**Hand-over after the customer visit: five-finger robotic hand**

The customer supplies robot arms to university and company laboratories. They want a human-like hand for grasping research: four fingers and a thumb, each closing fully toward the palm. We expect to build 50 a year.

**Use**
- Hold a 1 kg tool by a round handle of about 40 mm.
- Pinch small things between the thumb and the index or middle finger.
- Press with 3.5 N steadily at any fingertip, and 5 N for 3 seconds.
- Close or swing any digit through its full travel within 1 second, empty.
- Move each finger by itself, and swing the thumb separately from bending it.
- The lab's software must know where each fingertip is, also when something pushes on it.
- Survive a 10 N knock on a fingertip, from the side or against the closing direction.

**Size and mass**
- At most 240 x 170 x 80 mm overall, with the fingers straight and the thumb alongside, without the cable.
- At most 800 g, because the arm's payload is small.

**What it connects to**
- Arm flange ISO 9409-1-50-4-M6: four M6 on a 50 mm circle, a 31.5 mm centring bore and a 6 mm dowel hole. The wrist behind it is 80 mm in diameter. Nothing else may carry the hand, and there is no room in the arm for any part of it.
- 12 V from a 15 A supply, and RS-485 to the host.
- The lab's latching stop button must cut the power to the motors, while the electronics stay awake to report.

**Surroundings**
Dry, clean rooms at normal temperature. Lab staff must be able to readjust the hand with hand tools while it stays on the arm.

## Design

**What the brief comes down to**

The size limit, the mass limit and the ban on parts in the arm put every motor inside the palm. The hardest force case is a straight middle finger: its pad is 95 mm from the knuckle. The knock of 10 N acts there too.

**Decisions**

1. **Six motors for fifteen axes.** One motor per joint would need fifteen. Even as the small servo I use, they would weigh 15 x 36 = 540 g, 286 g more than the six, and take the hand from about 716 g to about 1,000 g. One servo per finger and two for the thumb give the separate movements asked for, at 254 g. The four small ones stand in a row at 20.5 mm pitch. The two larger ones stand behind them, with their tails in two blocks 12 mm proud of the wrist face.

2. **Hinges that follow each other.** A single cord with return springs would be simpler, but a push on the pad would then fold the finger differently each time, and the software would lose the fingertip. Instead the closing cord turns the first hinge, and a crossed coupling cord through each link turns the next. Drum arms of 5.5 and 5 mm make a finger's second hinge turn 1.1 times as far as the knuckle; the third turns with the second. The servo's encoder then fixes the fingertip's place against a push on the pad. A push on the finger's back is held only by the opening cord's spring, until that closes. So far no wire crosses a joint. The hinge sensors asked for in the check below will change that, but they only report how a finger folds; the coupling cords are still needed to hold its shape.

3. **Spool and knuckle sizes.** The closing cord winds at 4.4 mm radius and pulls at 8 mm.
   - Steady: 0.4 N m / 4.4 mm x 0.9 x 8 mm = 0.65 N m at the knuckle.
   - All three hinges move together, so the pad's effective lever is 95 + 1.1 x 47 + 1.1 x 17.5 = 166 mm. That gives 3.9 N.
   - For 3 s the servo may give 0.65 N m: 148 N in the cord and 6.4 N at the pad.
   - Speed: 600°/s x 4.4 / 8 = 330°/s.

4. **Cords.** Closing, swivel and coupling cords are 0.8 mm polyethylene braid of 800 N. A coupling cord carries 6.4 N x 64.5 mm / 5 mm = 83 N in a straight grip, and an estimated 284 N in a curled one. Knots would waste strength here, so both ends are spliced eyes round pins. One end sits in a hollow M3 screw in a square nut. A turn is 0.5 mm on a 5 mm arm, or 5.7°, so each following hinge can be zeroed without restringing. A 0.6 mm opening cord runs behind all the hinges to a spring in the tip, which keeps it taut.

5. **Hinges in 8 mm of width.** A 3 mm hardened pin is tight in the fork and turns in an oil-soaked bronze bush in the tongue. The wheels that guide the cords are also the thrust washers: a stainless idler on one side and a hard-anodised aluminium drum on the other. Separate washers would take width from tongue or cheeks. The knuckles carry the longest lever, so they have two bushes, 8 mm long together, in a gap of 10 mm.

6. **A thumb that swings over the palm.** Its swivel stands beside the palm on a vertical axis. A servo directly under that axis would block the way of the bending cords, which must pass through it if swinging is not to pull them. So the spindle is hollow, and both bending cords rise through it over three pairs of bronze sheaves. The swivel has its own two cords on a 6.5 mm arm, led round a post on the servo bed. The spindle runs in a 6800 ball bearing above and a reamed journal below.

7. **Keeping 592 N out of the thin walls.** Four fingers at their limit pull 4 x 148 N on the front of the palm. That wall is 8 mm thick and bears on the edge of a 5 mm aluminium bed. Four buttresses stand 0.1 mm from the servos' ends, close under the cords, so most of the pull closes on the servos and little is left to pry the wall over the bed. Sintering holds only about 0.3 mm, so each buttress must be filed or shimmed to its servo. The thumb's cords pull 148 + 170 = 318 N, which two ledges under the cover help to carry.

8. **The arm on the back of the hand.** A flange on the wrist end would need a second plate at right angles to the bed, and the 63 mm ring is deeper than the 50 mm palm. On the back, ring and bed lie flat together, and metal runs from the servos to the arm and takes their heat. The price is that the arm's last axis turns the hand about the palm's normal. The ring goes on the arm first. Four M4 screws on an 88 mm circle then hold the hand, their 7.6 mm heads just clearing the 80 mm wrist.

9. **Electronics beside the palm.** The board lies mostly in the thumb housing. A relay and a transistor in series feed the servos only while the stop loop is closed, since a transistor alone could fail shorted and leave them live. The loop itself carries the 53 mA of the relay's coil, and a 3.3 V regulator ahead of both keeps the logic alive. The servos can draw 4 x 1.5 + 2 x 2.7 = 11.4 A, under the 12 A fuse. Each has its own fuse and a plugged three-wire lead. The thumb servos' leads lie behind a fence, away from spools and cords.

**Making 50 a year**

- Palm, cover, thumb deck, mounts and links are 22 different shapes. Moulds for all of them make no sense at 50 sets, so they are sintered PA12. Pin bores are reamed and cord ways drilled afterwards. The long links are hollow from the back, so no cord way passes more than 13 mm of nylon.
- Bed and arm ring: 6061-T6, laser-cut, then milled and drilled.
- Spools, drums, sheaves, idlers, post, spindle, adjusters and ferrules: turned.
- Pads: NBR, cut from sheet, or moulded where they have a lip.
- Bought: servos, relay, bearing, bushes, pins, PTFE guide tubes, nuts, screws, inserts, connectors and the tool's lanyard.

**Assembly and service**

1. Build each finger outward from its base link: bush, idler, drum, fork, pin. Fit the coupling cords and set the adjusters with the finger clamped straight.
2. Knot the swivel cords into the spindle and build the thumb on its deck.
3. Lower the bed, tilted 30°, under the buttresses and swing it down. Fit board and servos, with each buttress filed or shimmed to its servo.
4. Push each finger into its mortise, with one M3 screw from the back. Plug in the leads and fit the thumb.
5. Tie the cords to spools and drums. Turn each drum taut with a pin key and clamp it with the spool's screw.
6. Fit the cover, whose ledges push the thumb deck home.
7. Bolt the ring to the arm, screw the hand to it, then plug in and clip the cable.

Cords that have settled are tightened the same way with the cover off. The cover's screws lie outside the 80 mm wrist, so the hand stays on the arm.

**Check against the brief**

The model does not yet include the hinge sensors and their wires called for below.

| Target | Verdict |
|---|---|
| 1 kg tool, 40 mm handle | To be tested. The weight is only about 2 N per digit, but the hold depends on friction: an estimated 0.2 to 0.75 is needed, depending on finger and position |
| Pinch with index and middle | Thumb range covers both; to be tested |
| 3.5 N steady, 5 N for 3 s | To be tested. The sums give 3.9 and 6.4 N at the worst pad, the straight middle finger's, but the steady 3.9 N leaves only a tenth for friction in the following hinges |
| Full travel in 1 s | Fingers and thumb bend met: 0.32 and 0.50 s at the servos' full speed. Swivel to be tested: 150° / 183°/s = 0.82 s leaves under 0.2 s for starting and stopping |
| Closing toward the palm | Fingers met: by 85° at the knuckle every fingertip is down at the cover. Thumb open: it comes over the palm only by swinging, and its first hinge bends up to 100° away from the palm, to meet the fingers. The customer must say whether that will do; if not, the thumb's root and hinges have to be laid out anew, since it passes too close over the cover for its hinges just to be turned over |
| Separate movements | Met: one servo for each finger, one for the thumb's bend and one for its swing |
| Fingertip known under load | Pushed on the pad: cord stretch to be tested. Pushed on the back: missed, since the 5 N spring gives by about 1.9 mm, and 1.9 mm on a 4.1 mm arm lets one hinge fold by up to 27°. Before release, each of the 14 bending hinges needs an angle sensor that the board reads; this brings wires across the joints, and room for them has to be found |
| 10 N knock | To be tested, above all from the side. Against closing, 10 N x 166 mm / 8 mm = 207 N in an 800 N cord, and the servo yields |
| 240 x 170 x 80 mm | Met: about 216 x 153 x 72 mm |
| 800 g | To be weighed: 624 g judged from the size, about 716 g when the pieces are added up, and the hinge sensors still to come must fit in the 84 g left |
| Flange, 12 V, RS-485, stop | Flange met: 31.5 mm spigot, 6 mm dowel and four M6 on 50 mm. Supply met: the servos draw 11.4 A at most, of 15 A. RS-485 and stop to be tested. The open stop loop drops the relay as well as the transistor, so that the servo rail is cut even if the transistor fails shorted |
| Readjusting on the arm | Met: the cover's screws stand 55 mm from the flange's axis, the wrist reaches 40 mm, and drums and adjusters turn with a pin key, a hex key and a blade |

**Weak spots that stay open**

- There are no brakes. The stop button also releases the grip. So that no tool falls on anyone, each hand is to be delivered with a short lanyard that ties a heavy tool to the arm, and with the order to use it. The lanyard isn't in the model yet, and the customer has still to be asked whether it is enough or brakes must be added.
- The spools overhang the servos' bearings, whose radial rating must be asked of the maker. The servos' mounting holes must be checked too.
- A 66 mm can is about the limit of the grasp and needs friction of 0.7 or more.
- The thumb may run at its limits only with the cover on. A lower limit for service with the cover off has to be worked out and set in the controller.
- The hinges are unsealed, which suits the dry, clean rooms of the brief but no others, and grip force is judged only from motor current.
- In a fist the fingers pass each other by an estimated 0.6 to 1.0 mm. Uneven sintered links and play in the hinges can use that up, so whether they rub must be tried.

design.py (build123d, millimetres) builds the pieces and their assembly, and ends with product, the parts list, where each made piece names the folder of its shop programs. Its other words: bodies: what moves as one, the first standing still; joins: how the copies of a body hold; joints: a tree, each at 0 in the pose drawn; flexible: thin and springy; stops: copies that meet at the end of a range; couples: gears, screws, belts and cables; cables: drawn only; order: each copy with the way it comes from, and how far; show: about six seconds of the product at work; stands: false if it is held, hung or bolted down; mounted: what a wall, door or bench holds; yearly: how many are made in a year; spec: the ratings, loads, sizes and flows of such a product; drives: what moves each axis; tools: tool points with their payload. Part 1 of 3:

FILE: design.py
"""Five-finger tendon hand: fifteen axes on six bus servos.

In the hand's own frame its back is z = 0 and the wrist face y = 0; as assembled it stands on the arm ring's spigot.
The fingers point to +y and close toward the cover.
A link's own frame has its hinge along x, its length along +y and its gripping face toward +z.
A digit's closing cord turns its first hinge. A crossed coupling cord through each link makes the next hinge follow,
and a hollow screw at its start sets that hinge's zero. The opening cord, which runs behind all hinges to a spring in the tip,
keeps them all taut.
"""

import math
from collections import namedtuple

from build123d import *


PLAY, RUNNING = 0.3, 0.4  # between printed pieces that stand still, and that pass each other
END_PLAY = 0.1  # beside an idler or sheave
LEAD = 0.3  # lead-in chamfers
TIGHT, SEAT_TIGHT = 0.03, 0.06  # a pressed bore is this much under a pin, and one in nylon under a bush or bearing

# Palm and cover
PALM_LEFT, PALM_RIGHT, PALM_LENGTH = -51, 59, 81
RIM, COVER_T = 46, 4
COVER_CORNER = 4
WALL, PANEL_T, PANEL_Z = 2.5, 1.7, (8, 40)  # the wrist wall and the right wall are thinner between floor and rim
BLOCK_LOW = 7  # underside of the wrist blocks and the thumb housing
WRIST_X, WRIST_W, WRIST_PROUD = 20, 28, 12
WRIST_WALL, WRIST_ROOF = 1.5, 2  # the roofs come off with the cover
WRIST_SOLE, WRIST_SOLE_TAPER = 1, 53  # thickens the floor under a servo's tail
HOUSING_STEPS = [(-63, 0, 74), (-72.5, 4.5, 69.5)]  # outer x, from y, to y
HOUSING_LEFT = HOUSING_STEPS[-1][0]
CORNER_AT, CORNER_R = (-48.5, 78), 8.5
CORNER_MOUTH = 4  # the corner's hollow opens this wide into the thumb housing
COVER_HOLES = [(x, y) for x in (-45, 45) for y in (8, 73)]
LUGS, LUG_R, LUG_HOLE = [(-19, 82), (21, 82)], 9, 6.2
POST_R, POST_FOOT_R, POST_FOOT, POST_TOP = 3.2, 4.6, 6.5, 40
PILLAR_R, PILLAR_LOW, PILLAR_TOP, LUG_FLOOR = 5, 37, 42.5, 2  # under the lugs
COVER_RIM, COVER_RIBS, COVER_RIB, COVER_LIP, COVER_LIP_W = 3, (43, 56), 2, 1.5, 7
COVER_DISH_R, COVER_DISH = 10.5, 1.1  # room over the thumb's two drums, also when the shell gives in a grip
# The thumb's cords pull the deck's tongue against two ledges under the cover, one on each side of their slots
DECK_STOPS, DECK_STOP_L, DECK_STOP_T, DECK_STOP_LEAD = (23, 52), 8, 2.5, 0.8
VENTS, VENT_W, VENT_PITCH = [((51.5, 40), 7, 9), ((-57.5, 39), 9, 7)], 2, 5  # rows of slots in the back: centre, length, count
FRONT_T = 8  # the front wall between the cover posts takes the pull of the four fingers' cords
COVER_PAD_T, PAD_T, LIP_DRAFT = 0.5, 1, 1  # rubber of the shell's colour lies flush on cover, base links and tips

# Fasteners
M2_CLEAR, M3_CLEAR, M3_WELL, M3_SINK, M4_CLEAR, M4_SINK = 2.2, 3.4, 6.2, 6.8, 4.5, 9
INSERT_D, INSERT_L, INSERT_BOSS_R = 4, 4, 3.6
COVER_SCREW_L, ROOT_SCREW_L, SERVO_SCREW_L, SPOOL_SCREW_L, FLUSH_SCREW_L, EAR_SCREW_L = 40, 8, 25, 8, 8, 8
TAPPING_D, TAPPING_PILOT, BOARD_SCREW_L, KEEPER_L = 2.2, 1.8, 6.5, 4.5
KNOCK_OUT_D, WIDE_KNOCK_OUT_D = 1.2, 2  # a punch through these drives out a sunk pin of 2, and of 3

# Digits: root is the base knuckle, or the thumb's swivel; angles are the hinges' bend at rest; lip stands on the tip;
# pin is from where to where the outer hinge pins reach across; side is the gap, left or right of the tongue, of the coupling cords
Digit = namedtuple("Digit", "name root splay width thick lengths angles lip pin side")
THUMB_Z = 58.5
INDEX = Digit("Index", (-31, 102.5, 22), 10, 18, 15, (43.5, 25.5, 20), (14, 18, 9), 0, (-11, 11), -1)
MIDDLE = Digit("Middle", (-6.5, 104.5, 25), 0, 19, 15.5, (48, 29.5, 21.5), (12, 16, 8), 4.5, (-9, 11), -1)
RING = Digit("Ring", (16.5, 97.5, 24.5), -6, 18, 15, (46, 28.5, 21), (14, 18, 9), 2.2, (-9, 11), -1)
LITTLE = Digit("Little", (36.5, 96, 23.5), -12, 15, 13, (37, 20.5, 18.5), (16, 20, 11), 0.8, (-9, 11), -1)
THUMB = Digit("Thumb", (-80, 44, THUMB_Z), 34.5, 20, 16, (43.5, 35.5, 25.5), (0, 12, 8), 4.8, (-10, 10), 1)
FINGERS = [INDEX, MIDDLE, RING, LITTLE]
DIGITS = [*FINGERS, THUMB]
BACK_STOP, FINGER_BEND, THUMB_BEND = -20, 85, 100  # of a digit's first hinge; by 85 every fingertip is down at the cover
SWIVEL_RANGE = (-92, 58)  # from across the palm to straight out

# Links and hinges
BARREL_R = 7
SHOULDER = BARREL_R + RUNNING  # a link's block begins and ends this far from a hinge
RELIEF, STEP, LIP_T = 3.2, 21, 1.2  # the gripping face is cut down to RELIEF for the first STEP
FORK_NECK, TONGUE_NECK = (-4.5, 2), -3.5
HEEL_Z = -6.5  # a heel backs the neck of a finger's first tongue, since the coupling cord pulls beside it
NOTCH, SHORT_NOTCH, NOTCH_FLOOR, NECK_RIB, SHORTEST_BLOCK = 10.3, 8.3, 1.9, 1, 3.6
LINK_WALL, LINK_ROOF, HOLLOW_START = 2.2, 1.6, 12.4  # the long links are hollow from the back
FORK_W, HINGE_D, BASE_PIN_L, SHORT_PIN_L, LONG_PIN_L = 8, 3, 18, 20, 22
BUSH_D, BUSH_L, KNUCKLE_BUSH_L = 6, 6, 4  # a knuckle has two short bushes and is so much wider; its fork is on the mount
KNUCKLE_NECK, RAMP, RAMP_L = -6, 0.5, 3.5  # the ramps lead a tongue into its fork
IDLER_D, IDLER_ROOT, IDLER_BORE, IDLER_T, IDLER_GROOVE = 9.2, 7.6, 6.1, 1.4, 0.8  # it turns on the end of the bush
IDLER_X, RECESS_X = (FORK_W - IDLER_T) / 2 - END_PLAY, FORK_W / 2 - IDLER_T - 2 * END_PLAY
IDLER_SECTOR = (-170, 78)  # here the cord leaves the recess
# On a hinge's other side a grooved drum sits on the pin; its flanges are sunk in tongue and cheek, so no cord gets behind them
HINGE_DRUM_T, HINGE_DRUM_GROOVE, HINGE_DRUM_RIM, HINGE_DRUM_BORE, HINGE_DRUM_SUNK = 1.8, 1.2, 0.3, 3.1, 0.3
DRUM_X = FORK_W / 2 + HINGE_DRUM_SUNK - END_PLAY - HINGE_DRUM_T / 2
SEAT_X = DRUM_X - HINGE_DRUM_T / 2 - END_PLAY
TONGUE_X = SEAT_X + HINGE_DRUM_SUNK  # the gaps beside a tongue are widened to take the cords

# Cords and what they run on; an arm is the radius to the middle of the cord
CORD_D, DRIVE_CORD_D = 0.6, 0.8  # opening cords of 445 N; closing, swivel and coupling cords of 800 N
# A coupling cord has no knot: both ends are spliced eyes, whose buried tails thicken it. It is stretched with 400 N before it is fitted,
# keeps 700 N, and carries 284 N at most, in a curled grip at the servo's limit
SPLICED_D = 1.1
CORD_WAY, COUPLING_WAY, DRIVE_WAY, SLOT_W, FLARE_L, WAY_SKIN = 1.5, 1.8, 2, 1.8, 1.2, 0.6
CORD_WRAP, CORD_EASE = 50, 0.8  # degrees of a cord's last turn on its spool; it bends over this length at a hole's mouth
IDLER_ARM, OPENING_Z = (IDLER_ROOT + CORD_D) / 2, -2.5
KNUCKLE_ARM, KNUCKLE_RIM_R, KNUCKLE_RIM_W, KNUCKLE_MOUTH, KNUCKLE_SECTOR = 8, 8.5, 3.4, 2, 130  # the closing cord's drum on a base link
MOUNT_ARM, LINK_ARM = 5.5, 5  # of the coupling cords, at a knuckle and at the other hinges
GROOVE_X, GROOVE_W, GROOVE_FLARE, GROOVE_SECTOR = 0.6, 1.3, 0.6, (-150, 90)  # the last coupling cord starts round a groove in the first tongue
# The cord that turns a forked link ends in an eye round a pin through both cheeks
END_PIN_D, END_PIN_L, SHORT_END_PIN_L, END_PIN_SHORT, END_RADIUS, END_ANGLE, THUMB_END_ANGLE, END_EYE_R = 2.5, 16, 14, 1, 8.6, -40, -55, 2.5
END_BOSS_R = 2.1  # fills the corner behind the barrel
# A coupling cord's other eye lies round a pin in the head of a hollow M3 screw, which stands in a square nut. A turn moves the hinge
# by 5.7 degrees, and its 3 of travel by 34. The nut's seat is NUT_SEAT along the cord from the drum
ADJUSTER_D, ADJUSTER_L, ADJUSTER_BORE, ADJUSTER_OUT = 3, 6.5, 1.6, 1
HEAD_D, HEAD_L, CAVITY_D, CAVITY_ANGLE, EYE_PIN_L, EYE_PIN_Z = 6, 5, 4, 60, 6, 2.7
HEAD_SLOT_W, HEAD_SLOT_DEPTH, HEAD_SLOT_ANGLES = 1, 0.7, (30, 90, 150)
NUT_W, NUT_T, NUT_SEAT, NUT_BACKING = 5.5, 1.8, 9.5, 1  # DIN 562
NUT_DEPTH = NUT_T + 2 * END_PLAY + NUT_BACKING
# degrees that a screw rises toward the gripping side, and leans toward the drums' side
MOUNT_AIMS, LINK_AIM, THUMB_AIM = {INDEX: (70, 6), MIDDLE: (45, 0), RING: (70, 0), LITTLE: (70, 0)}, (8, 0), (0, 0)
PIN_D, ANCHOR_L, ANCHOR_X, ANCHOR_Z, EYE_W, EYE_R = 2, 8, 3, -4.8, 2.2, 2.5  # the closing cord's spliced eye lies round the anchor pin
ANCHOR_ARM = (PIN_D + DRIVE_CORD_D) / 2
ANCHOR_Y = KNUCKLE_ARM + ANCHOR_ARM
TUBE_D, TUBE_BORE, TUBE_L, TUBE_X, TUBE_Z, TUBE_SUNK = 2, 1, 6, 6, 33, 2  # the opening cord's guide in the front wall
SPRING_D, SPRING_WIRE, SPRING_COILS, SPRING_FREE, SPRING_L, SPRING_SEAT = 3.8, 0.45, 5, 8, 5.5, 9
FERRULE_T, FERRULE_NOSE_D, FERRULE_BORE = 1.2, 2.7, 1
SHEAVE_D, SHEAVE_ROOT, SHEAVE_BORE, SHEAVE_T, SHEAVE_GROOVE, SHEAVE_PIN_L = 6.6, 5.4, 3.1, 1.8, 1, 10
SHEAVE_ARM, SHEAVE_LANE, SHEAVE_SLOT = (SHEAVE_ROOT + DRIVE_CORD_D) / 2, (SHEAVE_T + END_PLAY) / 2, 2 * SHEAVE_T + 5 * END_PLAY
# The swivel cords' two sheaves stand on a metal post on the servo bed; its screw keeps the foot shut against 4.1 N m
FAIRLEAD_AT, FAIRLEAD_D, FAIRLEAD_ROOT, FAIRLEAD_T, FAIRLEAD_GROOVE, FAIRLEAD_PIN_L = (0, 29.5), 11, 9.4, 3, 1.6, 16
STANCHION_D, STANCHION_FOOT, STANCHION_TOP_D, STANCHION_TOP, STANCHION_SPIGOT_D, STANCHION_SPIGOT = 11, 8, 7, 40.7, 7, 1.5
STANCHION_SCREW_L, STANCHION_TAP, STANCHION_TAP_DRILL, STANCHION_PIN_HOLE = 16, 14, (3.3, 16), 11
FAIRLEAD_TOP = STANCHION_TOP + 2 * (FAIRLEAD_T + END_PLAY)

# Root mounts
MOUNT_W, MOUNT_HALF, CHIN = 18, 7.5, 2  # the back stop's face begins CHIN under the hinge
TENON_W, TENON_Z, TENON_L, ROOT_SCREW_IN = 8, (-13, -7), 4.5, 4.7
NUT_BOSS_X, LEANING_BOSS_X, NUT_BOSS_WALL = 2.1, 2.7, 1  # the boss's inner side, at an upright and at a leaning screw
SEAT_W = (13, 9.5)  # of the palm's bracket, round the tenon and under it

# Thumb deck, swivel and base link
DECK_T = 2.5
THUMB_POST_X, THUMB_POST_W, THUMB_POST_Z = (-81.5, -67.5), 19, (36, 54.5)
CUP_R, CUP_Z = 13.2, (52, 57.1)
DISC_R, DISC_Z, DISC_HOLE, RIM_HOLE = 12, (57.6, 62), 3, 2.5
THUMB_BACK, THUMB_BASE_Z, THUMB_WEB_W = 11, (-10, 5.8), 14
THUMB_HOLLOW, THUMB_HATCH, THUMB_SKIN = 15.5, 18.5, 1.2
SWEPT_X, SWEPT_R, SWEPT_Z = -4, 16.2, -8  # the base link's inner side is cut away to swing over post and cover
COLUMN_R, CONE_R, CONE_LOW = 4.8, 9.4, 48.3
BEARING_BORE, BEARING_D, BEARING_W, BEARING_Z, INNER_RING_D, OUTER_RING_BORE = 10, 19, 5, 49.4, 12.9, 13.4  # 6800
HUB_R, HUB_FOOT_R, HUB_FOOT = 8.5, 6.4, 0.5
COLLAR_D, COLLAR_T, SHOULDER_BORE = 12, 1, 17  # the collar bears on the inner ring only, the cup's shoulder on the outer
SPINDLE_D = BEARING_BORE + 0.01  # m6 in the bearing
SPINDLE_Z, SPINDLE_BORE, JOURNAL_D, JOURNAL_PLAY = (38.5, 61.2), 3.6, 6, 0.05
CAPSTAN_ARM, CAPSTAN_D, CAPSTAN_Z, CAPSTAN_GROOVE, CAPSTAN_FLANGES = 6.5, 13.8, 43.7, 2, (0.5, 0.9)  # its rim stands out beside the post
CAPSTAN_LOW, CAPSTAN_TOP = CAPSTAN_Z - CAPSTAN_GROOVE / 2 - CAPSTAN_FLANGES[0], CAPSTAN_Z + CAPSTAN_GROOVE / 2 + CAPSTAN_FLANGES[1]
# Each swivel cord wraps 125 to 275 degrees of the capstan in a lane of its own, and leaves it by a slanting hole to its knot's pocket
CAPSTAN_LANE, KNOT_AT, KNOT_SPREAD, KNOT_D, KNOT_DEPTH, KNOT_WAY_D = 0.45, 4.3, 30, 2.4, 2.6, 1
KEEPER_X, KEEPER_Z, KEEPER_SEAT_D = 3, 46.9, 4.6  # a screw's tip stands over the capstan and keeps the thumb from being pulled up
CROSS_PIN_L, CROSS_PIN_Y, CROSS_PIN_Z = 16, -2.6, 59.3
ENTRY_SHEAVES, LOWER_SHEAVES, UPPER_SHEAVES = (11.5, 39.2), (SHEAVE_ARM, 34), (2.4, 57.1)  # from the swivel axis, and z
SPINDLE_SLOT_Z = UPPER_SHEAVES[1] - SHEAVE_D / 2 - PLAY
KEEL_R, CORD_ROOF = 2.7, 45.3  # round the lower sheaves' pin; top of the cords' slots under the deck
DECK_BEAM, DECK_BEAM_LOW, DECK_SCREWS, DECK_SCREW_Z = 6, 35, (24, 60), 39.5  # through the housing's outer wall
DECK_WALL, DECK_WALL_LOW = 3.5, 27  # that wall is thicker round the screws and the post's notch

# Servos: nose is the output's distance from the near end, holes are across and along from the output
# Their mounting holes and sockets are assumed and must be checked against the servos bought
Servo = namedtuple("Servo", "length width height nose holes socket rated stall rpm")
SMALL = Servo(34, 20, 23, 9.5, (7.5, -7, 22), 17, 0.44, 1.39, 100)
LARGE = Servo(45.2, 24.7, 32, 10.2, (10, -7.5, 18.5), 16.5, 0.8, 2.45, 45)
FINGER_SERVO_X, FINGER_SERVO_PITCH, FINGER_SERVO_Y, THUMB_SERVO_Y = -24, 20.5, 45, 24.8
SERVO_CORNER, SERVO_GRIP, SERVO_WELL = 2.5, 20.5, 4.2
# A buttress of the front wall stands against the end of each finger servo, close under its cord, and takes the cord's pull
BUTTRESS_W, BUTTRESS_Z, BUTTRESS_LEAD = 7, (25, 30), 0.8
BUTTRESS_Y = FINGER_SERVO_Y - SMALL.nose + SMALL.length + END_PLAY
SPLINE_D, SPLINE_ROOT, SPLINE_TEETH, SPLINE_L, SPLINE_PLAY = 5.9, 5.3, 25, 3.2, 0.04  # the 25T servo spline
OUTPUT_COLLAR_D, OUTPUT_COLLAR, OUTPUT_D, OUTPUT_SUNK, OUTPUT_THREAD = 8, 0.5, 6, 6, 6

# Each servo has a spool on its spline for the closing cord, and on that a drum for the other cord. A pin key turns
# the drum until the cords are taut, and the screw clamps it there; a groove holds one dead turn and the stroke
SPOOL_D, SPOOL_CORE, SPOOL_GROOVE, FLANGE_T, FINGER_FLANGE_T = 17, 8, 1.7, 0.4, 1.4
# A drive cord's end passes a hole with both edges countersunk in a flange 0.7 thick, and its knot lies round the land between spool and drum
TIE_FLANGE_T, TIE_D, TIE_R, TIE_SINK, TIE_ANGLES, KEY_D, LAND_D, KNOT_ROOM = 0.7, 1.1, 6.8, 1.6, (0, 180), 2, 10, 2.5
DRUM_CORE, DRUM_FLOOR, DRUM_BORE, DRUM_KNOT_D, DRUM_KNOT_R, SPIGOT_D, SPIGOT_L = 13.8, 1.1, 3.2, 2.5, 4.9, 5.2, 0.4
DRUM_H = TIE_FLANGE_T + SPOOL_GROOVE + FLANGE_T
SPOOL_ARM, DRUM_ARM = (SPOOL_CORE + DRIVE_CORD_D) / 2, (DRUM_CORE + CORD_D) / 2

# Servo bed
BED_T, BED_CORNER, BED_POST_CORNER = 5, 3.5, 17
BED_TOP = WALL + BED_T
BED_X, BED_Y, BED_TAIL_X = (-35, 48), (3, 35, PALM_LENGTH - FRONT_T), 33  # the front wall bears on its edge
BED_WINDOWS = [((-19, 21.5), (18, 14)), ((19, 21.5), (18, 14)), ((-20, 52.5), (18, 22)), ((0, 50), (13, 17)), ((19, 52.5), (16, 22)), ((37, 46.5), (12, 12))]
BED_TILT = 30  # it goes in front edge first, under the buttresses, and is swung down
BED_SCREWS, BED_SCREW_PAD, BED_SCREW_PAD_R = [(-27, 11), (27, 11), (-26, 67), (26, 67)], 0.8, 4.5

# The arm ring is the tool's half of ISO 9409-1-50-4-M6: a spigot of 31.5 h7, a dowel, and clearance holes. It is bolted to the arm first,
# with four M6 x 10 button screws whose heads then lie in the bed's windows. The hand goes onto its two dowels, and four M4 through its ears,
# outside a wrist of 80, hold the bed. So it is metal from the servos to the arm, which takes their heat
FLANGE_AT, FLANGE_D, FLANGE_PCD, FLANGE_CLEAR, FLANGE_BOLT_ANGLES = (0, 40), 63, 50, 6.6, (45, 135, 225, 315)
RING_T, RING_BORE, RING_SPIGOT_D, RING_SPIGOT_L = 3.5, 27.5, 31.5, 4.5
RING_DOWELS, DOWEL_PLAY = [(FLANGE_PCD / 2, 6, 12, -4.5), (-21, 3, 8, 0)], 0.02  # y from the centre, diameter, length, and lower end from the arm's face
EAR_PCD, EAR_R, EAR_ANGLES = 88, 4.5, (25, 155, 205, 335)
RING_WINDOWS, RING_WINDOW_D = [(-22.5, 0), (22.5, 0)], 9
BACK_Z = RING_T + RING_SPIGOT_L - WALL  # the hand's back over the spigot's end

# Controller board and connectors
BOARD_X, BOARD_Y, BOARD_Z, BOARD_T, BOARD_CORNER = (-69.5, -40.5), (11.7, 66.5), 18, 1.6, 1.5
BOARD_TOP = BOARD_Z + BOARD_T
BOARD_HOLES, BOARD_HOLE, BOARD_BOSS_R, BOARD_PILOT_L = [(-66, 16), (-66, 63), (-44, 39)], 2.4, 2.6, 6
SOCKET, SOCKET_POCKET, PLUG_PROUD, LEAD_T = (3.8, 10, 6), (2.8, 8.6, 5), 1.5, 1.3  # JST EH, 3 poles
BOARD_SOCKETS = [*[(-60 + 5 * k, 58) for k in (3, 2, 1, 0)], (-45, 20), (-50, 20)]
LEAD_Z, LEAD_BEND, LEAD_FALL, LEAD_W = (38.2, 39.6, 41, 42.4, 44.9, 46.3), 4.5, 10, 4.4  # LEAD_W is the room for three wires abreast
# The thumb servos' leads run along the wrist wall in two forks, which the cover shuts, behind a fence that parts them from spools and cords
LEAD_Y = THUMB_SERVO_Y - LARGE.socket
LEAD_FORKS, LEAD_FORK_T, PRONG_T, KEY_L = [(0, 5), (-35, 4)], 2.4, 1.2, 5  # x, and the lowest lead in it; the first one's foot is the bed's key
FENCE_X, FENCE_Y, FENCE_LOW = 30, (13.6, 15.2), 40.3
# The inlet hangs under the board, so that its latch faces the open back; a P-clip under the housing takes the cable's pull
INLET, INLET_AT, INLET_PITCH = (9.9, 16.2, 7.4), (-71.5, 39), 3  # Micro-Fit 3.0 header, 2 x 4
INLET_PEGS, INLET_PEG_D, LATCH_ROOM = [(4.6, -2.35), (4.6, 2.35)], 3, (7.5, 9)
RELAY, RELAY_AT = (13, 14, 10.5), (-59.5, 26.5)  # the stop relay stands on the board, clear of the inlet's tails
CLIP_AT, CLIP_INSERT_D, CLIP_INSERT_L, CLIP_BOSS_R = (-61, 60.5), 5, 6, 4.8
CLIP_D, CLIP_W, CLIP_T, CLIP_BEND, CLIP_GAP, CLIP_HOLE, CLIP_REACH, CLIP_END = 7, 10, 1.2, 1, 0.2, 4.4, 11.5, 16.5

# What the drives give
# The controller allows a bending servo 0.65 N m for 3 s, 148 N in the cord and 6 to 10 N at a pad, and the swivel's 0.75 N m, 170 N.
# Then each holds with 0.4 N m, 4 to 6 N at a pad, and all six make 8 W of heat
PEAK_LIMIT, SWIVEL_LIMIT, HOLD_LIMIT = 0.65, 0.75, 0.4
CORD_YIELD, THUMB_YIELD = 0.9, 0.8  # share of a cord's force that reaches its drum; the thumb's passes three sheaves
FOLLOW = {1: MOUNT_ARM / LINK_ARM, 2: LINK_ARM / LINK_ARM}  # how far each hinge turns with the one before it
KNOCK, PAD_IN = 10, 4  # N on a tip; the pad's distance from its end

UP, DOWN, AHEAD, LEFT = Vector(0, 0, 1), Vector(0, 0, -1), Vector(0, 1, 0), Vector(-1, 0, 0)
ON_BASE = (Align.CENTER, Align.CENTER, Align.MIN)
Bore = namedtuple("Bore", "mouth way d depth blind")
# What a cord turns on, anticlockwise about axis; links are those that carry the cord before and after it, -1 the palm
Round = namedtuple("Round", "centre axis arm links")


# Features that many pieces use


def brick(x0, x1, y0, y1, z0, z1, mode=Mode.ADD):
    with Locations(((x0 + x1) / 2, (y0 + y1) / 2, (z0 + z1) / 2)):
        Box(abs(x1 - x0), abs(y1 - y0), abs(z1 - z0), mode=mode)


def boss(at, radius, z0, z1, mode=Mode.ADD):
    with Locations((at[0], at[1], z0)):
        Cylinder(radius, z1 - z0, align=ON_BASE, mode=mode)


def span(a0, a1, b0, b1, mode=Mode.ADD):
    with Locations(((a0 + a1) / 2, (b0 + b1) / 2)):
        Rectangle(a1 - a0, b1 - b0, mode=mode)


def hole(mouth, way, d, depth, lead=0.0, blind=False):
    """A hole from its mouth along way, with a lead-in; a blind one ends in the drill's point."""
    with Locations(Plane(mouth, z_dir=way)):
        Cylinder(d / 2, depth, align=ON_BASE, mode=Mode.SUBTRACT)
        if lead:
            Cone(d / 2 + lead, d / 2, lead, align=ON_BASE, mode=Mode.SUBTRACT)
        if blind:
            with Locations((0, 0, depth)):
                Cone(d / 2, 0, d / 2 / math.tan(math.radians(59)), align=ON_BASE, mode=Mode.SUBTRACT)


def bore_between(start, end, d, before=0.0, after=0.0):
    """A cord's way along a straight run, begun before it and ended after it."""
    way = (end - start).normalized()
    return Bore(tuple(start - way * before), tuple(way), d, before + (end - start).length + after, False)


def fitted_bores(bores):
    for bore in bores:
        hole(bore.mouth, bore.way, bore.d, bore.depth, LEAD, bore.blind)


def plain_bores(bores):
    for bore in bores:
        hole(bore.mouth, bore.way, bore.d, bore.depth, blind=bore.blind)


def sector(centre, inner, outer, start, end):
    """Part of a ring round a hinge, in a link's side view."""
    with BuildSketch(Plane.YZ) as ring:
        with BuildLine():
            near, far = CenterArc(centre, inner, start, end - start), CenterArc(centre, outer, start, end - start)
            Line(near @ 0, far @ 0)
            Line(near @ 1, far @ 1)
        make_face()
    return ring.sketch


def turned(points):
    """The half section of a round piece, as (radius, z)."""
    with BuildSketch(Plane.XZ) as section:
        with BuildLine():
            Polyline(*points, close=True)
        make_face()
    return section.sketch


def trapezium(y0, half0, y1, half1):
    """In a link's top view, even about its middle."""
    with BuildSketch() as outline:
        with BuildLine():
            Polyline((-half0, y0), (half0, y0), (half1, y1), (-half1, y1), close=True)
        make_face()
    return outline.sketch


def spline_points(play=0.0):
    """The servo spline's outline, two corners on each tooth and two in each root."""
    corners = ((SPLINE_ROOT, -0.38), (SPLINE_D, -0.12), (SPLINE_D, 0.12), (SPLINE_ROOT, 0.38))
    return [polar((d + play) / 2, 360 * (k + share) / SPLINE_TEETH) for k in range(SPLINE_TEETH) for d, share in corners]


# Where things lie


def polar(radius, degrees, centre=(0, 0)):
    return centre[0] + radius * math.cos(math.radians(degrees)), centre[1] + radius * math.sin(math.radians(degrees))


def point(place, x=0, y=0, z=0):
    return (place * Pos(x, y, z)).position


def heading(place, x=0, y=0, z=0):
    return point(place, x, y, z) - place.position


def aimed(at, way):
    """A place at that point with its z along way."""
    return Plane(at, z_dir=way).location


def root_place(digit):
    return Pos(*digit.root) * Rot(0, 0, digit.splay)


def link_place(digit, n):
    """Link -1 is a finger's root mount."""
    before = link_place(digit, n - 1) * Pos(0, digit.lengths[n - 1], 0) if n > 0 else root_place(digit)
    return before * Rot(digit.angles[n] if n >= 0 else 0, 0, 0)


def first_hinge(digit):
    return 1 if digit is THUMB else 0


def wider(n):
    """How much further out than at the other hinges everything lies at a knuckle."""
    return KNUCKLE_BUSH_L - BUSH_L / 2 if n == 0 else 0


def block_end(digit, n):
    return (digit.lengths[n] if n >= 0 else 0) - (SHOULDER if n < 2 else 0)


def notch_end(digit, n):
    return min(NOTCH, block_end(digit, n) - SHORTEST_BLOCK)


def step_start(digit, n):
    return min(STEP if n == 0 or digit is THUMB else STEP - 1, digit.lengths[n] - LIP_T)


def hollow_end(digit, n):
    """Where a long link's hollow ends; None in a solid one."""
    if n == 0:
        return digit.lengths[0] - NUT_SEAT - NUT_DEPTH - LINK_ROOF
    return block_end(digit, n) - LINK_WALL if (digit, n) == (THUMB, 1) else None


def end_pin(digit, n):
    """The y, the z and the length of the pin on which a forked link's cord ends."""
    return *polar(END_RADIUS, THUMB_END_ANGLE if (digit, n) == (THUMB, 1) else END_ANGLE), SHORT_END_PIN_L if digit is LITTLE else END_PIN_L


def nut_seat(digit, n, square=False):
    """In link n's frame, the seat of the nut of the coupling cord that starts there; its z points back along the cord."""
    rise, lean = MOUNT_AIMS[digit] if n < 0 else THUMB_AIM if digit is THUMB else LINK_AIM
    across, y, arm = (DRUM_X + wider(0), 0, MOUNT_ARM) if n < 0 else (GROOVE_X, digit.lengths[n], LINK_ARM)
    tangent = Pos(digit.side * across, y, 0) * Rot(-rise, 0, 0) * Pos(0, 0, -arm)
    return tangent * Rot(0, 0, 0 if square else digit.side * lean) * Pos(0, -NUT_SEAT, 0) * Rot(90, 0, 0)


def adjuster_place(digit, n):
    """Under the screw's head."""
    return link_place(digit, n) * nut_seat(digit, n) * Pos(0, 0, NUT_DEPTH + ADJUSTER_OUT)


def mount_depth(digit):
    return (digit.root[1] - PALM_LENGTH) / math.cos(math.radians(digit.splay))


def root_screw_y(digit):
    return min(-SHOULDER - ROOT_SCREW_IN, ROOT_SCREW_IN - mount_depth(digit))


def servo_places():
    """Index, middle, ring and little finger, thumb bend, thumb swivel."""
    small = [(SMALL, Pos(FINGER_SERVO_X + k * FINGER_SERVO_PITCH, FINGER_SERVO_Y, BED_TOP)) for k in range(4)]
    return small + [(LARGE, Pos(x, THUMB_SERVO_Y, BED_TOP) * Rot(0, 0, 180)) for x in (-WRIST_X, WRIST_X)]


def servo_screw_spots():
    """Two holes of each servo, across its diagonal."""
    spots = []
    for servo, place in servo_places():
        across, near, far = servo.holes
        spots += [point(place, across, near), point(place, -across, far)]
    return spots


def spool_place(k):
    servo, place = servo_places()[k]
    return place * Pos(0, 0, servo.height + OUTPUT_COLLAR)


def spool_flange(k):
    return FINGER_FLANGE_T if k < len(FINGERS) else FLANGE_T


def spool_height(flange):
    return flange + SPOOL_GROOVE + TIE_FLANGE_T + KNOT_ROOM


def drum_place(k):
    return spool_place(k) * Pos(0, 0, spool_height(spool_flange(k)))


def flange_spots(angles, centre=FLANGE_AT, pcd=FLANGE_PCD):
    return [polar(pcd / 2, angle, centre) for angle in angles]


def ear_spots(centre=FLANGE_AT):
    return flange_spots(EAR_ANGLES, centre, EAR_PCD)


def dowel_spots(centre=FLANGE_AT):
    """By diameter."""
    return {d: (centre[0], centre[1] + y) for y, d, _, _ in RING_DOWELS}


def sheave_frame():
    """On the swivel axis, with its x toward the spool that bends the thumb."""
    x, y, _ = THUMB.root
    return Pos(x, y, 0) * Rot(0, 0, math.degrees(math.atan2(THUMB_SERVO_Y - y, -WRIST_X - x)))


def sheave_axles():
    """The middles of the thumb's three pairs of sheaves, with z along their pins and toward the closing cord."""
    fixed = [sheave_frame() * Pos(out, 0, z) * Rot(-90, 0, 0) for out, z in (ENTRY_SHEAVES, LOWER_SHEAVES)]
    return [*fixed, root_place(THUMB) * Pos(0, UPPER_SHEAVES[0], UPPER_SHEAVES[1] - THUMB_Z) * Rot(0, 90, 0)]


def fairlead_place(level):
    return Pos(*FAIRLEAD_AT, STANCHION_TOP + END_PLAY + FAIRLEAD_T / 2 + level * (FAIRLEAD_T + END_PLAY))


def knot_way(level):
    """In the spindle's frame, where a swivel cord leaves the capstan's groove, and the middle of its knot.
    At mid-range the two knots lie evenly about the line to the fairlead."""
    hand, (x, y, _) = 1 if level else -1, THUMB.root
    toward = math.degrees(math.atan2(FAIRLEAD_AT[1] - y, FAIRLEAD_AT[0] - x)) - THUMB.splay - sum(SWIVEL_RANGE) / 2
    knot, z = toward + hand * KNOT_SPREAD, CAPSTAN_Z + hand * CAPSTAN_LANE
    return Vector(*polar(CAPSTAN_ARM, knot + hand * math.degrees(math.acos(KNOT_AT / CAPSTAN_ARM))), z), Vector(*polar(KNOT_AT, knot), z)


# The cords' paths


def touch(round_, at, hand):
    """Where a cord from that point comes onto a round (hand 1), or leaves it for that point (hand -1)."""
    out = at - round_.centre
    out -= round_.axis * out.dot(round_.axis)
    turn = hand * math.degrees(math.acos(round_.arm / out.length))
    return round_.centre + out.normalized().rotate(Axis((0, 0, 0), round_.axis), turn) * round_.arm


def run(first, second, back=Location()):
    """The ends of a cord's straight run between two rounds."""
    end = second.centre
    for _ in range(4):
        start = touch(first, end, -1)
        end = touch(second, start, 1)
    return point(back, *start), point(back, *end)


def on_spool(k, level, axis):
    """Level 0 is the spool and 1 the drum on it; a drive cord's dead turn lies against the flange that it is tied in."""
    if level and k < len(DIGITS):
        return Round(point(drum_place(k), z=DRUM_H / 2), axis, DRUM_ARM, (-1, -1))
    at = point(drum_place(k), z=DRUM_H - FLANGE_T - SPOOL_GROOVE / 4) if level else point(spool_place(k), z=spool_flange(k) + SPOOL_GROOVE / 4)
    return Round(at, axis, SPOOL_ARM, (-1, -1))


def on_hinge(digit, n, across, arm):
    """The cord passes behind the hinge, or with a negative arm on its gripping side."""
    place = link_place(digit, n)
    return Round(point(place, digit.side * across), heading(place, x=math.copysign(1, arm)), abs(arm), (n - 1, n))


def mouth(digit, n, across, y, z):
    return Round(point(link_place(digit, n), digit.side * across, y, z), UP, 0, (n, n))


def on_end_pin(digit, n, d):
    place, (y, z, _) = link_place(digit, n), end_pin(digit, n)
    return Round(point(place, digit.side * DRUM_X, y, z), heading(place, x=1), (END_PIN_D + d) / 2, (n, n))


def over_sheaves(lane):
    """Over the entry sheave, under the lower one, up through the spindle and over the upper one."""
    return [Round(point(axle, z=lane * SHEAVE_LANE), heading(axle, z=hand), SHEAVE_ARM, (n, n))
            for axle, hand, n in zip(sheave_axles(), (-1, 1, -1), (-1, -1, 0))]


def tube_seat(digit):
    """The inner end of a finger's guide tube, and the way along it, midway between the two runs of the cord."""
    place, y = root_place(digit), PALM_LENGTH - FRONT_T / 2
    lane, along = point(place, -digit.side * TUBE_X), heading(place, y=1)
    middle = Round(Vector(lane.X + along.X * (y - lane.Y) / along.Y, y, TUBE_Z), UP, 0, (-1, -1))
    runs = run(on_spool(FINGERS.index(digit), 1, UP), middle), run(middle, on_hinge(digit, 0, -IDLER_X - wider(0), IDLER_ARM))
    way = sum(((end - start).normalized() for start, end in runs), Vector()).normalized()
    return middle.centre - way * (TUBE_L / 2), way


def closing_path(digit):
    if digit is THUMB:
        return [on_spool(4, 0, UP), *over_sheaves(1), on_hinge(THUMB, 1, DRUM_X, -LINK_ARM), on_end_pin(THUMB, 1, DRIVE_CORD_D)]
    place = link_place(digit, 0)
    anchor = Round(point(place, 0, ANCHOR_Y, ANCHOR_Z), heading(place, x=1), ANCHOR_ARM, (0, 0))
    return [on_spool(FINGERS.index(digit), 0, DOWN), on_hinge(digit, 0, 0, -KNUCKLE_ARM), anchor]


def opening_mouths(digit, n):
    """Where the opening cord enters and leaves the block of link n."""
    start = SHOULDER if n != 1 else notch_end(digit, n)
    end = block_end(digit, n) if n < 2 else SPRING_SEAT + SPRING_L + FERRULE_T
    return [mouth(digit, n, -IDLER_X - wider(n), start, OPENING_Z), mouth(digit, n, -IDLER_X, end, OPENING_Z)]


def opening_path(digit):
    if digit is THUMB:
        path = [on_spool(4, 1, DOWN), *over_sheaves(-1), opening_mouths(THUMB, 0)[1]]
    else:
        seat, way = tube_seat(digit)
        path = [on_spool(FINGERS.index(digit), 1, UP), *[Round(seat + way * along, UP, 0, (-1, -1)) for along in (0, TUBE_L)]]
    for n in range(first_hinge(digit), 3):
        path += [on_hinge(digit, n, -IDLER_X - wider(n), IDLER_ARM), *opening_mouths(digit, n)]
    return path


def coupling_path(digit, n):
    """From the adjuster in link n, behind the next hinge and across link n + 1, round the gripping side of the next drum, to link n + 2."""
    start = Round(point(adjuster_place(digit, n), z=EYE_PIN_Z - PIN_D / 2), UP, 0, (n, n))
    first = on_hinge(digit, 0, DRUM_X + wider(0), MOUNT_ARM) if n < 0 else on_hinge(digit, n + 1, GROOVE_X, LINK_ARM)
    return [start, first, on_hinge(digit, n + 2, DRUM_X, -LINK_ARM), on_end_pin(digit, n + 2, SPLICED_D)]


def swivel_path(level):
    hand = DOWN if level else UP
    capstan = Round(Vector(*THUMB.root[:2], knot_way(level)[1].Z), hand, CAPSTAN_ARM, (-1, 0))
    return [on_spool(5, level, hand), Round(fairlead_place(level).position, UP, (FAIRLEAD_ROOT + DRIVE_CORD_D) / 2, (-1, -1)), capstan]


# Bores that are reamed after printing, and the cords' ways and knock-outs, which are drilled clear of powder


def pin_bore(side, width):
    return Bore((side * width / 2, 0, 0), (-side, 0, 0), HINGE_D - TIGHT, width, False)


def bush_bore(side, y, more=0.0):
    return Bore((side * (SEAT_X + more), y, 0), (-side, 0, 0), BUSH_D - SEAT_TIGHT, SEAT_X + RECESS_X + 2 * more, False)


def link_bores(digit, n):
    side, half = digit.side, digit.width / 2
    if n > 0:
        y, z, length = end_pin(digit, n)
        bores = [pin_bore(side, digit.width), Bore((side * half, y, z), (-side, 0, 0), END_PIN_D - TIGHT, half + length / 2 - END_PIN_SHORT, True)]
    elif digit is THUMB:
        bores = [Bore((DISC_R, CROSS_PIN_Y, CROSS_PIN_Z - THUMB_Z), (-1, 0, 0), PIN_D - TIGHT, DISC_R + CROSS_PIN_L / 2, True)]
    else:
        bores = [Bore((side * half, ANCHOR_Y, ANCHOR_Z), (-side, 0, 0), PIN_D - TIGHT, half + ANCHOR_L - ANCHOR_X, True), bush_bore(side, 0, wider(0))]
    return bores + ([bush_bore(side, digit.lengths[n])] if n < 2 else [])


def at_y(start, end, y):
    return start + (end - start) * ((y - start.Y) / (end.Y - start.Y))


def crossing_run(digit, n):
    """In link n's frame, the straight run of the coupling cord that crosses it."""
    return run(*coupling_path(digit, n - 1)[1:3], link_place(digit, n).inverse())


def link_ways(digit, n):
    """A hollow link's ways are drilled from both ends, so that none passes through more than 12 of nylon."""
    side, far, face = digit.side, hollow_end(digit, n), block_end(digit, n)
    if (digit, n) == (THUMB, 0):
        back = link_place(THUMB, 0).inverse()
        closing, opening = run(*closing_path(THUMB)[3:5], back), run(*opening_path(THUMB)[3:5], back)
        return [bore_between(closing[1], at_y(*closing, far), CORD_WAY, LINK_ARM, FLARE_L), bore_between(opening[1], at_y(*opening, far), CORD_WAY, FLARE_L, FLARE_L),
                Bore((-DISC_R, CROSS_PIN_Y, CROSS_PIN_Z - THUMB_Z), (1, 0, 0), KNOCK_OUT_D, DISC_R - CROSS_PIN_L / 2 + FLARE_L, False)]
    stretches = [(wider(n), SHOULDER, HOLLOW_START), (0, face, far)] if far else [(0, SHOULDER, face if n < 2 else SPRING_SEAT)]
    ways = [bore_between(*[Vector(-side * (IDLER_X + more), y, OPENING_Z) for y in ends], CORD_WAY, FLARE_L, FLARE_L) for more, *ends in stretches]
    if n < 2:
        start, end = crossing_run(digit, n)
        stretches = [(start, HOLLOW_START), (end, far)] if far else [(end, notch_end(digit, n))]
        ways += [bore_between(drum, at_y(start, end, y), COUPLING_WAY, LINK_ARM, FLARE_L) for drum, y in stretches]
    if n == 0:
        depth = digit.width / 2 - ANCHOR_L + ANCHOR_X + FLARE_L
        ways.append(Bore((-side * digit.width / 2, ANCHOR_Y, ANCHOR_Z), (side, 0, 0), KNOCK_OUT_D, depth, False))
    return ways


def mount_bores(digit):
    return [pin_bore(digit.side, MOUNT_W)]


def mount_ways(digit):
    return [bore_between(*run(*opening_path(digit)[2:4], root_place(digit).inverse()), DRIVE_WAY, after=-IDLER_ARM)]


def deck_bores():
    entry, lower, _ = sheave_axles()
    depth = (entry.position.X - HOUSING_LEFT - WALL + HINGE_D) / heading(entry, z=1).X + SHEAVE_PIN_L / 2
    return [Bore(tuple(point(axle, z=SHEAVE_PIN_L / 2 - length)), tuple(heading(axle, z=1)), HINGE_D - TIGHT, length, blind)
            for axle, length, blind in ((entry, depth, True), (lower, SHEAVE_PIN_L, False))]


def deck_ways():
    entry = sheave_axles()[0]
    return [bore_between(point(entry, z=THUMB_POST_W + DECK_BEAM), entry.position, WIDE_KNOCK_OUT_D)]


def palm_bores():
    depth = TUBE_L + TUBE_SUNK
    return [Bore(tuple(seat + way * depth), tuple(-way), TUBE_D - TIGHT, depth, True) for seat, way in map(tube_seat, FINGERS)]


def palm_ways():
    """Through the front wall from outside: the closing cords' ways, and the opening cords' on from their tubes."""
    closing = [run(*closing_path(digit)[:2]) for digit in FINGERS]
    return [*[bore_between(at_y(*ends, PALM_LENGTH), at_y(*ends, PALM_LENGTH - FRONT_T), DRIVE_WAY, FLARE_L, FLARE_L) for ends in closing],
            *[bore_between(seat, seat - way * TUBE_SUNK, CORD_WAY, after=FLARE_L) for seat, way in map(tube_seat, FINGERS)]]


# Fingers and thumb


def drum_sizes(arm):
    """Outer and root diameter of a hinge's drum."""
    return 2 * (arm + HINGE_DRUM_RIM), 2 * arm - SPLICED_D


def drum_recess(side, across, y, arm, depth=HINGE_DRUM_SUNK):
    hole((side * across, y, 0), (side, 0, 0), drum_sizes(arm)[0] + 2 * PLAY, depth)


def drum_slot(side, gap, arm, toward):
    """The drum's recess in a fork's cheek, open toward the free end so that the fork slides on over it."""
    radius = drum_sizes(arm)[0] / 2 + PLAY
    drum_recess(side, gap / 2, 0, arm)
    brick(0, side * (gap / 2 + HINGE_DRUM_SUNK), 0, toward * SHOULDER, -radius, radius, Mode.SUBTRACT)


def tongue_groove(side, y):
    """The groove's section where it begins; it opens toward the drums' side, to which the cord leaves."""
    inner, outer, root = side * (GROOVE_X - GROOVE_W / 2), side * (GROOVE_X + GROOVE_W / 2), drum_sizes(LINK_ARM)[1] / 2
    with BuildSketch(Plane(Pos(0, y, 0) * Rot(GROOVE_SECTOR[0], 0, 0))) as section:
        with BuildLine():
            Polyline((inner, root), (outer, root), (outer + side * GROOVE_FLARE, SHOULDER), (inner, SHOULDER), close=True)
        make_face()
    return section.sketch


def tongue(side, y, grooved, top=RELIEF, crown=BARREL_R):
    """The inner lug of a hinge at y, with recesses for idler and drum and, on a digit's first tongue, the coupling cord's groove."""
    with BuildSketch(Plane.YZ.offset(-side * IDLER_X)) as lug:
        with Locations((y, 0)):
            Circle(BARREL_R)
        span(y - SHOULDER, y, TONGUE_NECK, top)
        span(y - SHOULDER, y + SHOULDER, -SHOULDER, crown, Mode.INTERSECT)
    extrude(lug.sketch, IDLER_X + TONGUE_X, dir=(side, 0, 0))
    hole((-side * RECESS_X, y, 0), (-side, 0, 0), IDLER_D + 2 * PLAY, IDLER_X - RECESS_X)
    rim = sector((y, 0), IDLER_D / 2, SHOULDER, *IDLER_SECTOR).moved(Pos(-side * RECESS_X, 0, 0))
    extrude(rim, IDLER_X - RECESS_X, dir=(-side, 0, 0), mode=Mode.SUBTRACT)
    drum_recess(side, SEAT_X, y, LINK_ARM)
    if grooved:
        revolve(tongue_groove(side, y), Axis((0, y, 0), (1, 0, 0)), GROOVE_SECTOR[1] - GROOVE_SECTOR[0], mode=Mode.SUBTRACT)


def heel(side, y):
    """Fills the corner behind the tongue at y, clear of the hinge's drum and open over the cord's groove."""
    brick(-side * RECESS_X, side * IDLER_X, y - SHOULDER, y, HEEL_Z, 0)
    drum_recess(side, TONGUE_X, y, LINK_ARM, IDLER_X - TONGUE_X)
    brick(side * (GROOVE_X - GROOVE_W / 2), side * (GROOVE_X + GROOVE_W / 2 + GROOVE_FLARE), y - SHOULDER, y, HEEL_Z, TONGUE_NECK, Mode.SUBTRACT)

def adjuster_room(digit, n):
    """The nut's slot, open to a mount's side or a link's back, and room to put the screw in and for the cord."""
    seat, half, head = nut_seat(digit, n), (NUT_W + PLAY) / 2, HEAD_D / 2 + PLAY
    back, (wide, deep) = heading(seat, z=1), (NUT_W, 0) if n < 0 else (0, NUT_W)
    with Locations(seat):
        brick(-digit.side * half, digit.side * (half + wide), -half - deep, half, 0, NUT_DEPTH - NUT_BACKING, Mode.SUBTRACT)
        brick(-head, head, -head - deep, head, NUT_DEPTH, NUT_DEPTH + HEAD_L + ADJUSTER_L + PLAY, Mode.SUBTRACT)
    hole(point(seat, z=NUT_DEPTH), -back, M3_CLEAR, ADJUSTER_L + PLAY)
    hole(seat.position, -back, COUPLING_WAY if n < 0 else GROOVE_W, NUT_SEAT)


def hollow(digit, n):
    """A long link's pocket, open to the back."""
    half, inside, far = digit.thick / 2, digit.width / 2 - LINK_WALL, hollow_end(digit, n)
    brick(-inside, inside, HOLLOW_START, far, -half, RELIEF - LINK_ROOF, Mode.SUBTRACT)
    if far > STEP + LINK_WALL + LINK_ROOF:
        brick(-inside, inside, STEP + LINK_WALL, far, -half, half - PAD_T - LINK_WALL, Mode.SUBTRACT)
    plain_bores([bore_between(*crossing_run(digit, n), COUPLING_WAY)])


def block(digit, n):
    """The side view of a link between its hinges; the rubber pad's thickness is left off."""
    half, end, step = digit.thick / 2, block_end(digit, n), step_start(digit, n)
    with BuildSketch(Plane.YZ) as side_view:
        span(SHOULDER, end, -half, RELIEF)
        if n == 2:
            span(NOTCH, end, RELIEF - PAD_T, RELIEF, Mode.SUBTRACT)
        elif step < end:
            span(step, end, 0, half - (PAD_T if n == 0 else 0))
    return side_view.sketch


def base_link(digit):
    """A finger's first link: the knuckle's wide tongue with the closing cord's drum, a stepped block, and a tongue with a heel."""
    side, half, end, floor = digit.side, digit.thick / 2, block_end(digit, 0), KNUCKLE_ARM - DRIVE_CORD_D / 2
    near, far = side * (TONGUE_X + wider(0)), -side * (RECESS_X + wider(0))
    with BuildPart() as part:
        with Locations(Plane((near, 0, 0), z_dir=(-side, 0, 0))):
            Cylinder(BARREL_R, abs(far - near), align=ON_BASE)
        chamfer(part.edges().filter_by(GeomType.CIRCLE), LEAD)
        brick(near, far, 0, SHOULDER, KNUCKLE_NECK, RELIEF)
        extrude(block(digit, 0), digit.width / 2, both=True)
        brick(-FORK_W / 2, FORK_W / 2, SHOULDER, NOTCH, NOTCH_FLOOR, half, Mode.SUBTRACT)
        # the grooved drum, and the way down to the room of the cord's eye
        revolve(trapezium(BUSH_D, KNUCKLE_RIM_W / 2, KNUCKLE_RIM_R, KNUCKLE_RIM_W / 2), Axis.X, KNUCKLE_SECTOR)
        revolve(trapezium(floor, DRIVE_CORD_D / 2, KNUCKLE_RIM_R, KNUCKLE_MOUTH / 2), Axis.X, KNUCKLE_SECTOR, mode=Mode.SUBTRACT)
        brick(-EYE_W / 2, EYE_W / 2, floor, NOTCH, -half, 0, Mode.SUBTRACT)
        brick(-EYE_W / 2, EYE_W / 2, KNUCKLE_ARM, NOTCH, 0, NOTCH_FLOOR, Mode.SUBTRACT)
        brick(-EYE_W / 2, EYE_W / 2, ANCHOR_Y - EYE_R, HOLLOW_START, -half, ANCHOR_Z + EYE_R, Mode.SUBTRACT)
        drum_recess(side, SEAT_X + wider(0), 0, MOUNT_ARM)
        heel(side, digit.lengths[0])
        tongue(side, digit.lengths[0], True)
        brick(-side * IDLER_X, side * TONGUE_X, end, end + NECK_RIB, RELIEF, half)
        hollow(digit, 0)
        adjuster_room(digit, 0)
        plain_bores(link_ways(digit, 0))
        fitted_bores(link_bores(digit, 0))
    return part.part


def link(digit, n):
    """Link n of a digit, counted from the palm: a fork with the pin of the cord that turns it, a stepped block, and a tongue or the tip."""
    side, half, end, notch, (pin_y, pin_z, _) = digit.side, digit.thick / 2, block_end(digit, n), notch_end(digit, n), end_pin(digit, n)
    with BuildPart() as part:
        with BuildSketch(Plane.YZ):
            Circle(BARREL_R)
            span(0, SHOULDER, *FORK_NECK)
            SlotCenterPoint((pin_y / 2, pin_z / 2), (pin_y, pin_z), 2 * END_BOSS_R)
        extrude(amount=digit.width / 2, both=True)
        extrude(block(digit, n), digit.width / 2, both=True)
        brick(-FORK_W / 2, FORK_W / 2, -SHOULDER, notch if n < 2 else SHOULDER, -digit.thick, digit.thick, Mode.SUBTRACT)
        if n < 2:
            tongue(side, digit.lengths[n], False, half if digit is LITTLE else RELIEF)
            crossing_skin(digit, n)
        else:
            brick(-FORK_W / 2, FORK_W / 2, SHOULDER, SHORT_NOTCH if digit is LITTLE else notch, NOTCH_FLOOR, half, Mode.SUBTRACT)
            # room for the end pin and its eye, and the opening cord's spring
            brick(-FORK_W / 2, FORK_W / 2, 0, pin_y + END_PIN_D / 2 + PLAY, -digit.thick, pin_z + END_PIN_D / 2 + PLAY, Mode.SUBTRACT)
            brick(0, side * FORK_W / 2, 0, pin_y + END_EYE_R, -digit.thick, pin_z + END_EYE_R, Mode.SUBTRACT)
            hole((-side * IDLER_X, end, OPENING_Z), -AHEAD, SPRING_D + RUNNING, end - SPRING_SEAT, LEAD)
        if hollow_end(digit, n):
            hollow(digit, n)
        drum_slot(side, FORK_W, LINK_ARM, -1)
        extrude(trapezium(-BARREL_R, FORK_W / 2 + RAMP, RAMP_L - BARREL_R, FORK_W / 2), BARREL_R, both=True, mode=Mode.SUBTRACT)
        plain_bores(link_ways(digit, n))
        fitted_bores(link_bores(digit, n))
    return part.part


def crossing_skin(digit, n):
    """Where the coupling cord's way comes close under the gripping face, it is opened, or a swelling keeps its skin."""
    (start, end), face, step = crossing_run(digit, n), block_end(digit, n), step_start(digit, n)
    last = at_y(start, end, min(face, step))
    if step > face:
        brick(last.X - SLOT_W / 2, last.X + SLOT_W / 2, face - 2 * FLARE_L, face, last.Z - SLOT_W / 4, RELIEF, Mode.SUBTRACT)
    elif last.Z + COUPLING_WAY / 2 + WAY_SKIN > RELIEF:
        with Locations(Plane(last, z_dir=end - start)):
            Cylinder(COUPLING_WAY / 2 + WAY_SKIN, 3 * FLARE_L)


def nut_boss(digit):
    """The section of the boss of a mount's adjuster nut. Its top is square to the screw, and the nut's slot runs out at both sides."""
    lean, lane = math.radians(MOUNT_AIMS[digit][1]), DRUM_X + wider(0)
    sides = (LEANING_BOSS_X if lean else NUT_BOSS_X) - lane, MOUNT_W / 2 - lane
    top = [(digit.side * x, (NUT_SEAT + NUT_DEPTH - x * math.sin(lean)) / math.cos(lean) - NUT_SEAT) for x in sides]
    with BuildSketch(Plane(nut_seat(digit, -1, square=True) * Rot(90, 0, 0))) as section:
        with BuildLine():
            Polyline(*top, *[(x, -NUT_SEAT / 2) for x, _ in reversed(top)], close=True)
        make_face()
    return section.sketch


def root_mount(digit):
    """The fork between palm and finger, about the knuckle; its tenon enters the palm's front wall."""
    side, depth, back, gap = digit.side, mount_depth(digit), root_place(digit).inverse(), FORK_W + 2 * wider(0)
    # the base link's whole rear face lies on the two chins at the back stop
    chin = [tuple(Vector(SHOULDER, -under).rotate(Axis.Z, BACK_STOP))[:2] for under in (MOUNT_HALF, CHIN)]
    boss_half = (NUT_W + PLAY) / 2 + NUT_BOSS_WALL
    with BuildPart() as part:
        with BuildSketch(Plane.YZ):
            with BuildLine():
                Polyline((-depth - TENON_L, BARREL_R), (-depth - TENON_L, -MOUNT_HALF), (-SHOULDER, -MOUNT_HALF), *chin, (0, BARREL_R), close=True)
            make_face()
            Circle(BARREL_R)
        extrude(amount=MOUNT_W / 2, both=True)
        split(bisect_by=Plane((0, -depth, 0), z_dir=heading(back, y=1)), keep=Keep.TOP)
        brick(-TENON_W / 2, TENON_W / 2, -depth - TENON_L, -SHOULDER, *TENON_Z)
        chamfer(part.faces().sort_by(Axis.Y)[0].edges(), 2 * LEAD)
        hole((0, root_screw_y(digit), TENON_Z[0]), UP, INSERT_D, INSERT_L + 1.5, LEAD)
        brick(-gap / 2, gap / 2, -SHOULDER, SHOULDER, TENON_Z[0], SHOULDER, Mode.SUBTRACT)
        inside, behind = MOUNT_W / 2 - LINK_WALL, nut_seat(digit, -1).position.Y - boss_half
        brick(-inside, inside, -depth - TENON_L, behind, LINK_WALL - MOUNT_HALF, BARREL_R - LINK_WALL, Mode.SUBTRACT)
        # the boss of the adjuster's nut, cut free of the tongue and its drum
        extrude(nut_boss(digit), boss_half, both=True)
        hole((-gap / 2, 0, 0), (1, 0, 0), 2 * SHOULDER, gap)
        hole((-KNUCKLE_RIM_W / 2 - RUNNING, 0, 0), (1, 0, 0), 2 * (KNUCKLE_RIM_R + RUNNING), KNUCKLE_RIM_W + 2 * RUNNING)
        extrude(trapezium(MOUNT_ARM, gap / 2, SHOULDER, gap / 2 + RAMP), -TENON_Z[0], both=True, mode=Mode.SUBTRACT)
        drum_slot(side, gap, MOUNT_ARM, 1)
        adjuster_room(digit, -1)
        plain_bores(mount_ways(digit))
        fitted_bores(mount_bores(digit))
    return part.part


def base_pad(digit):
    half = digit.thick / 2
    with BuildPart() as part:
        brick(-digit.width / 2, digit.width / 2, STEP, block_end(digit, 0), half - PAD_T, half)
    return part.part


def tip_pad(digit):
    end, step = digit.lengths[2], step_start(digit, 2)
    with BuildPart() as part:
        brick(-digit.width / 2, digit.width / 2, NOTCH, end, RELIEF - PAD_T, RELIEF)
        if digit.lip:
            with BuildSketch(Plane.XY.offset(RELIEF)):
                span(-digit.width / 2, digit.width / 2, step, end)
            extrude(amount=digit.lip, taper=LIP_DRAFT)
    return part.part


def make_index_mount():
    return root_mount(INDEX)


def make_index_base_link():
    return base_link(INDEX)


def make_index_middle_link():
    return link(INDEX, 1)


def make_index_tip():
    return link(INDEX, 2)


def make_index_base_pad():
    return base_pad(INDEX)


def make_index_tip_pad():
    return tip_pad(INDEX)


def make_middle_mount():
    return root_mount(MIDDLE)


def make_middle_base_link():
    return base_link(MIDDLE)


def make_middle_middle_link():
    return link(MIDDLE, 1)


def make_middle_tip():
    return link(MIDDLE, 2)


def make_middle_base_pad():
    return base_pad(MIDDLE)


def make_middle_tip_pad():
    return tip_pad(MIDDLE)


def make_ring_mount():
    return root_mount(RING)


def make_ring_base_link():
    return base_link(RING)


def make_ring_middle_link():
    return link(RING, 1)


def make_ring_tip():
    return link(RING, 2)


def make_ring_base_pad():
    return base_pad(RING)


def make_ring_tip_pad():
    return tip_pad(RING)


def make_little_mount():
    return root_mount(LITTLE)


def make_little_base_link():
    return base_link(LITTLE)


def make_little_middle_link():
    return link(LITTLE, 1)


def make_little_tip():
    return link(LITTLE, 2)


def make_little_base_pad():
    return base_pad(LITTLE)


def make_little_tip_pad():
    return tip_pad(LITTLE)
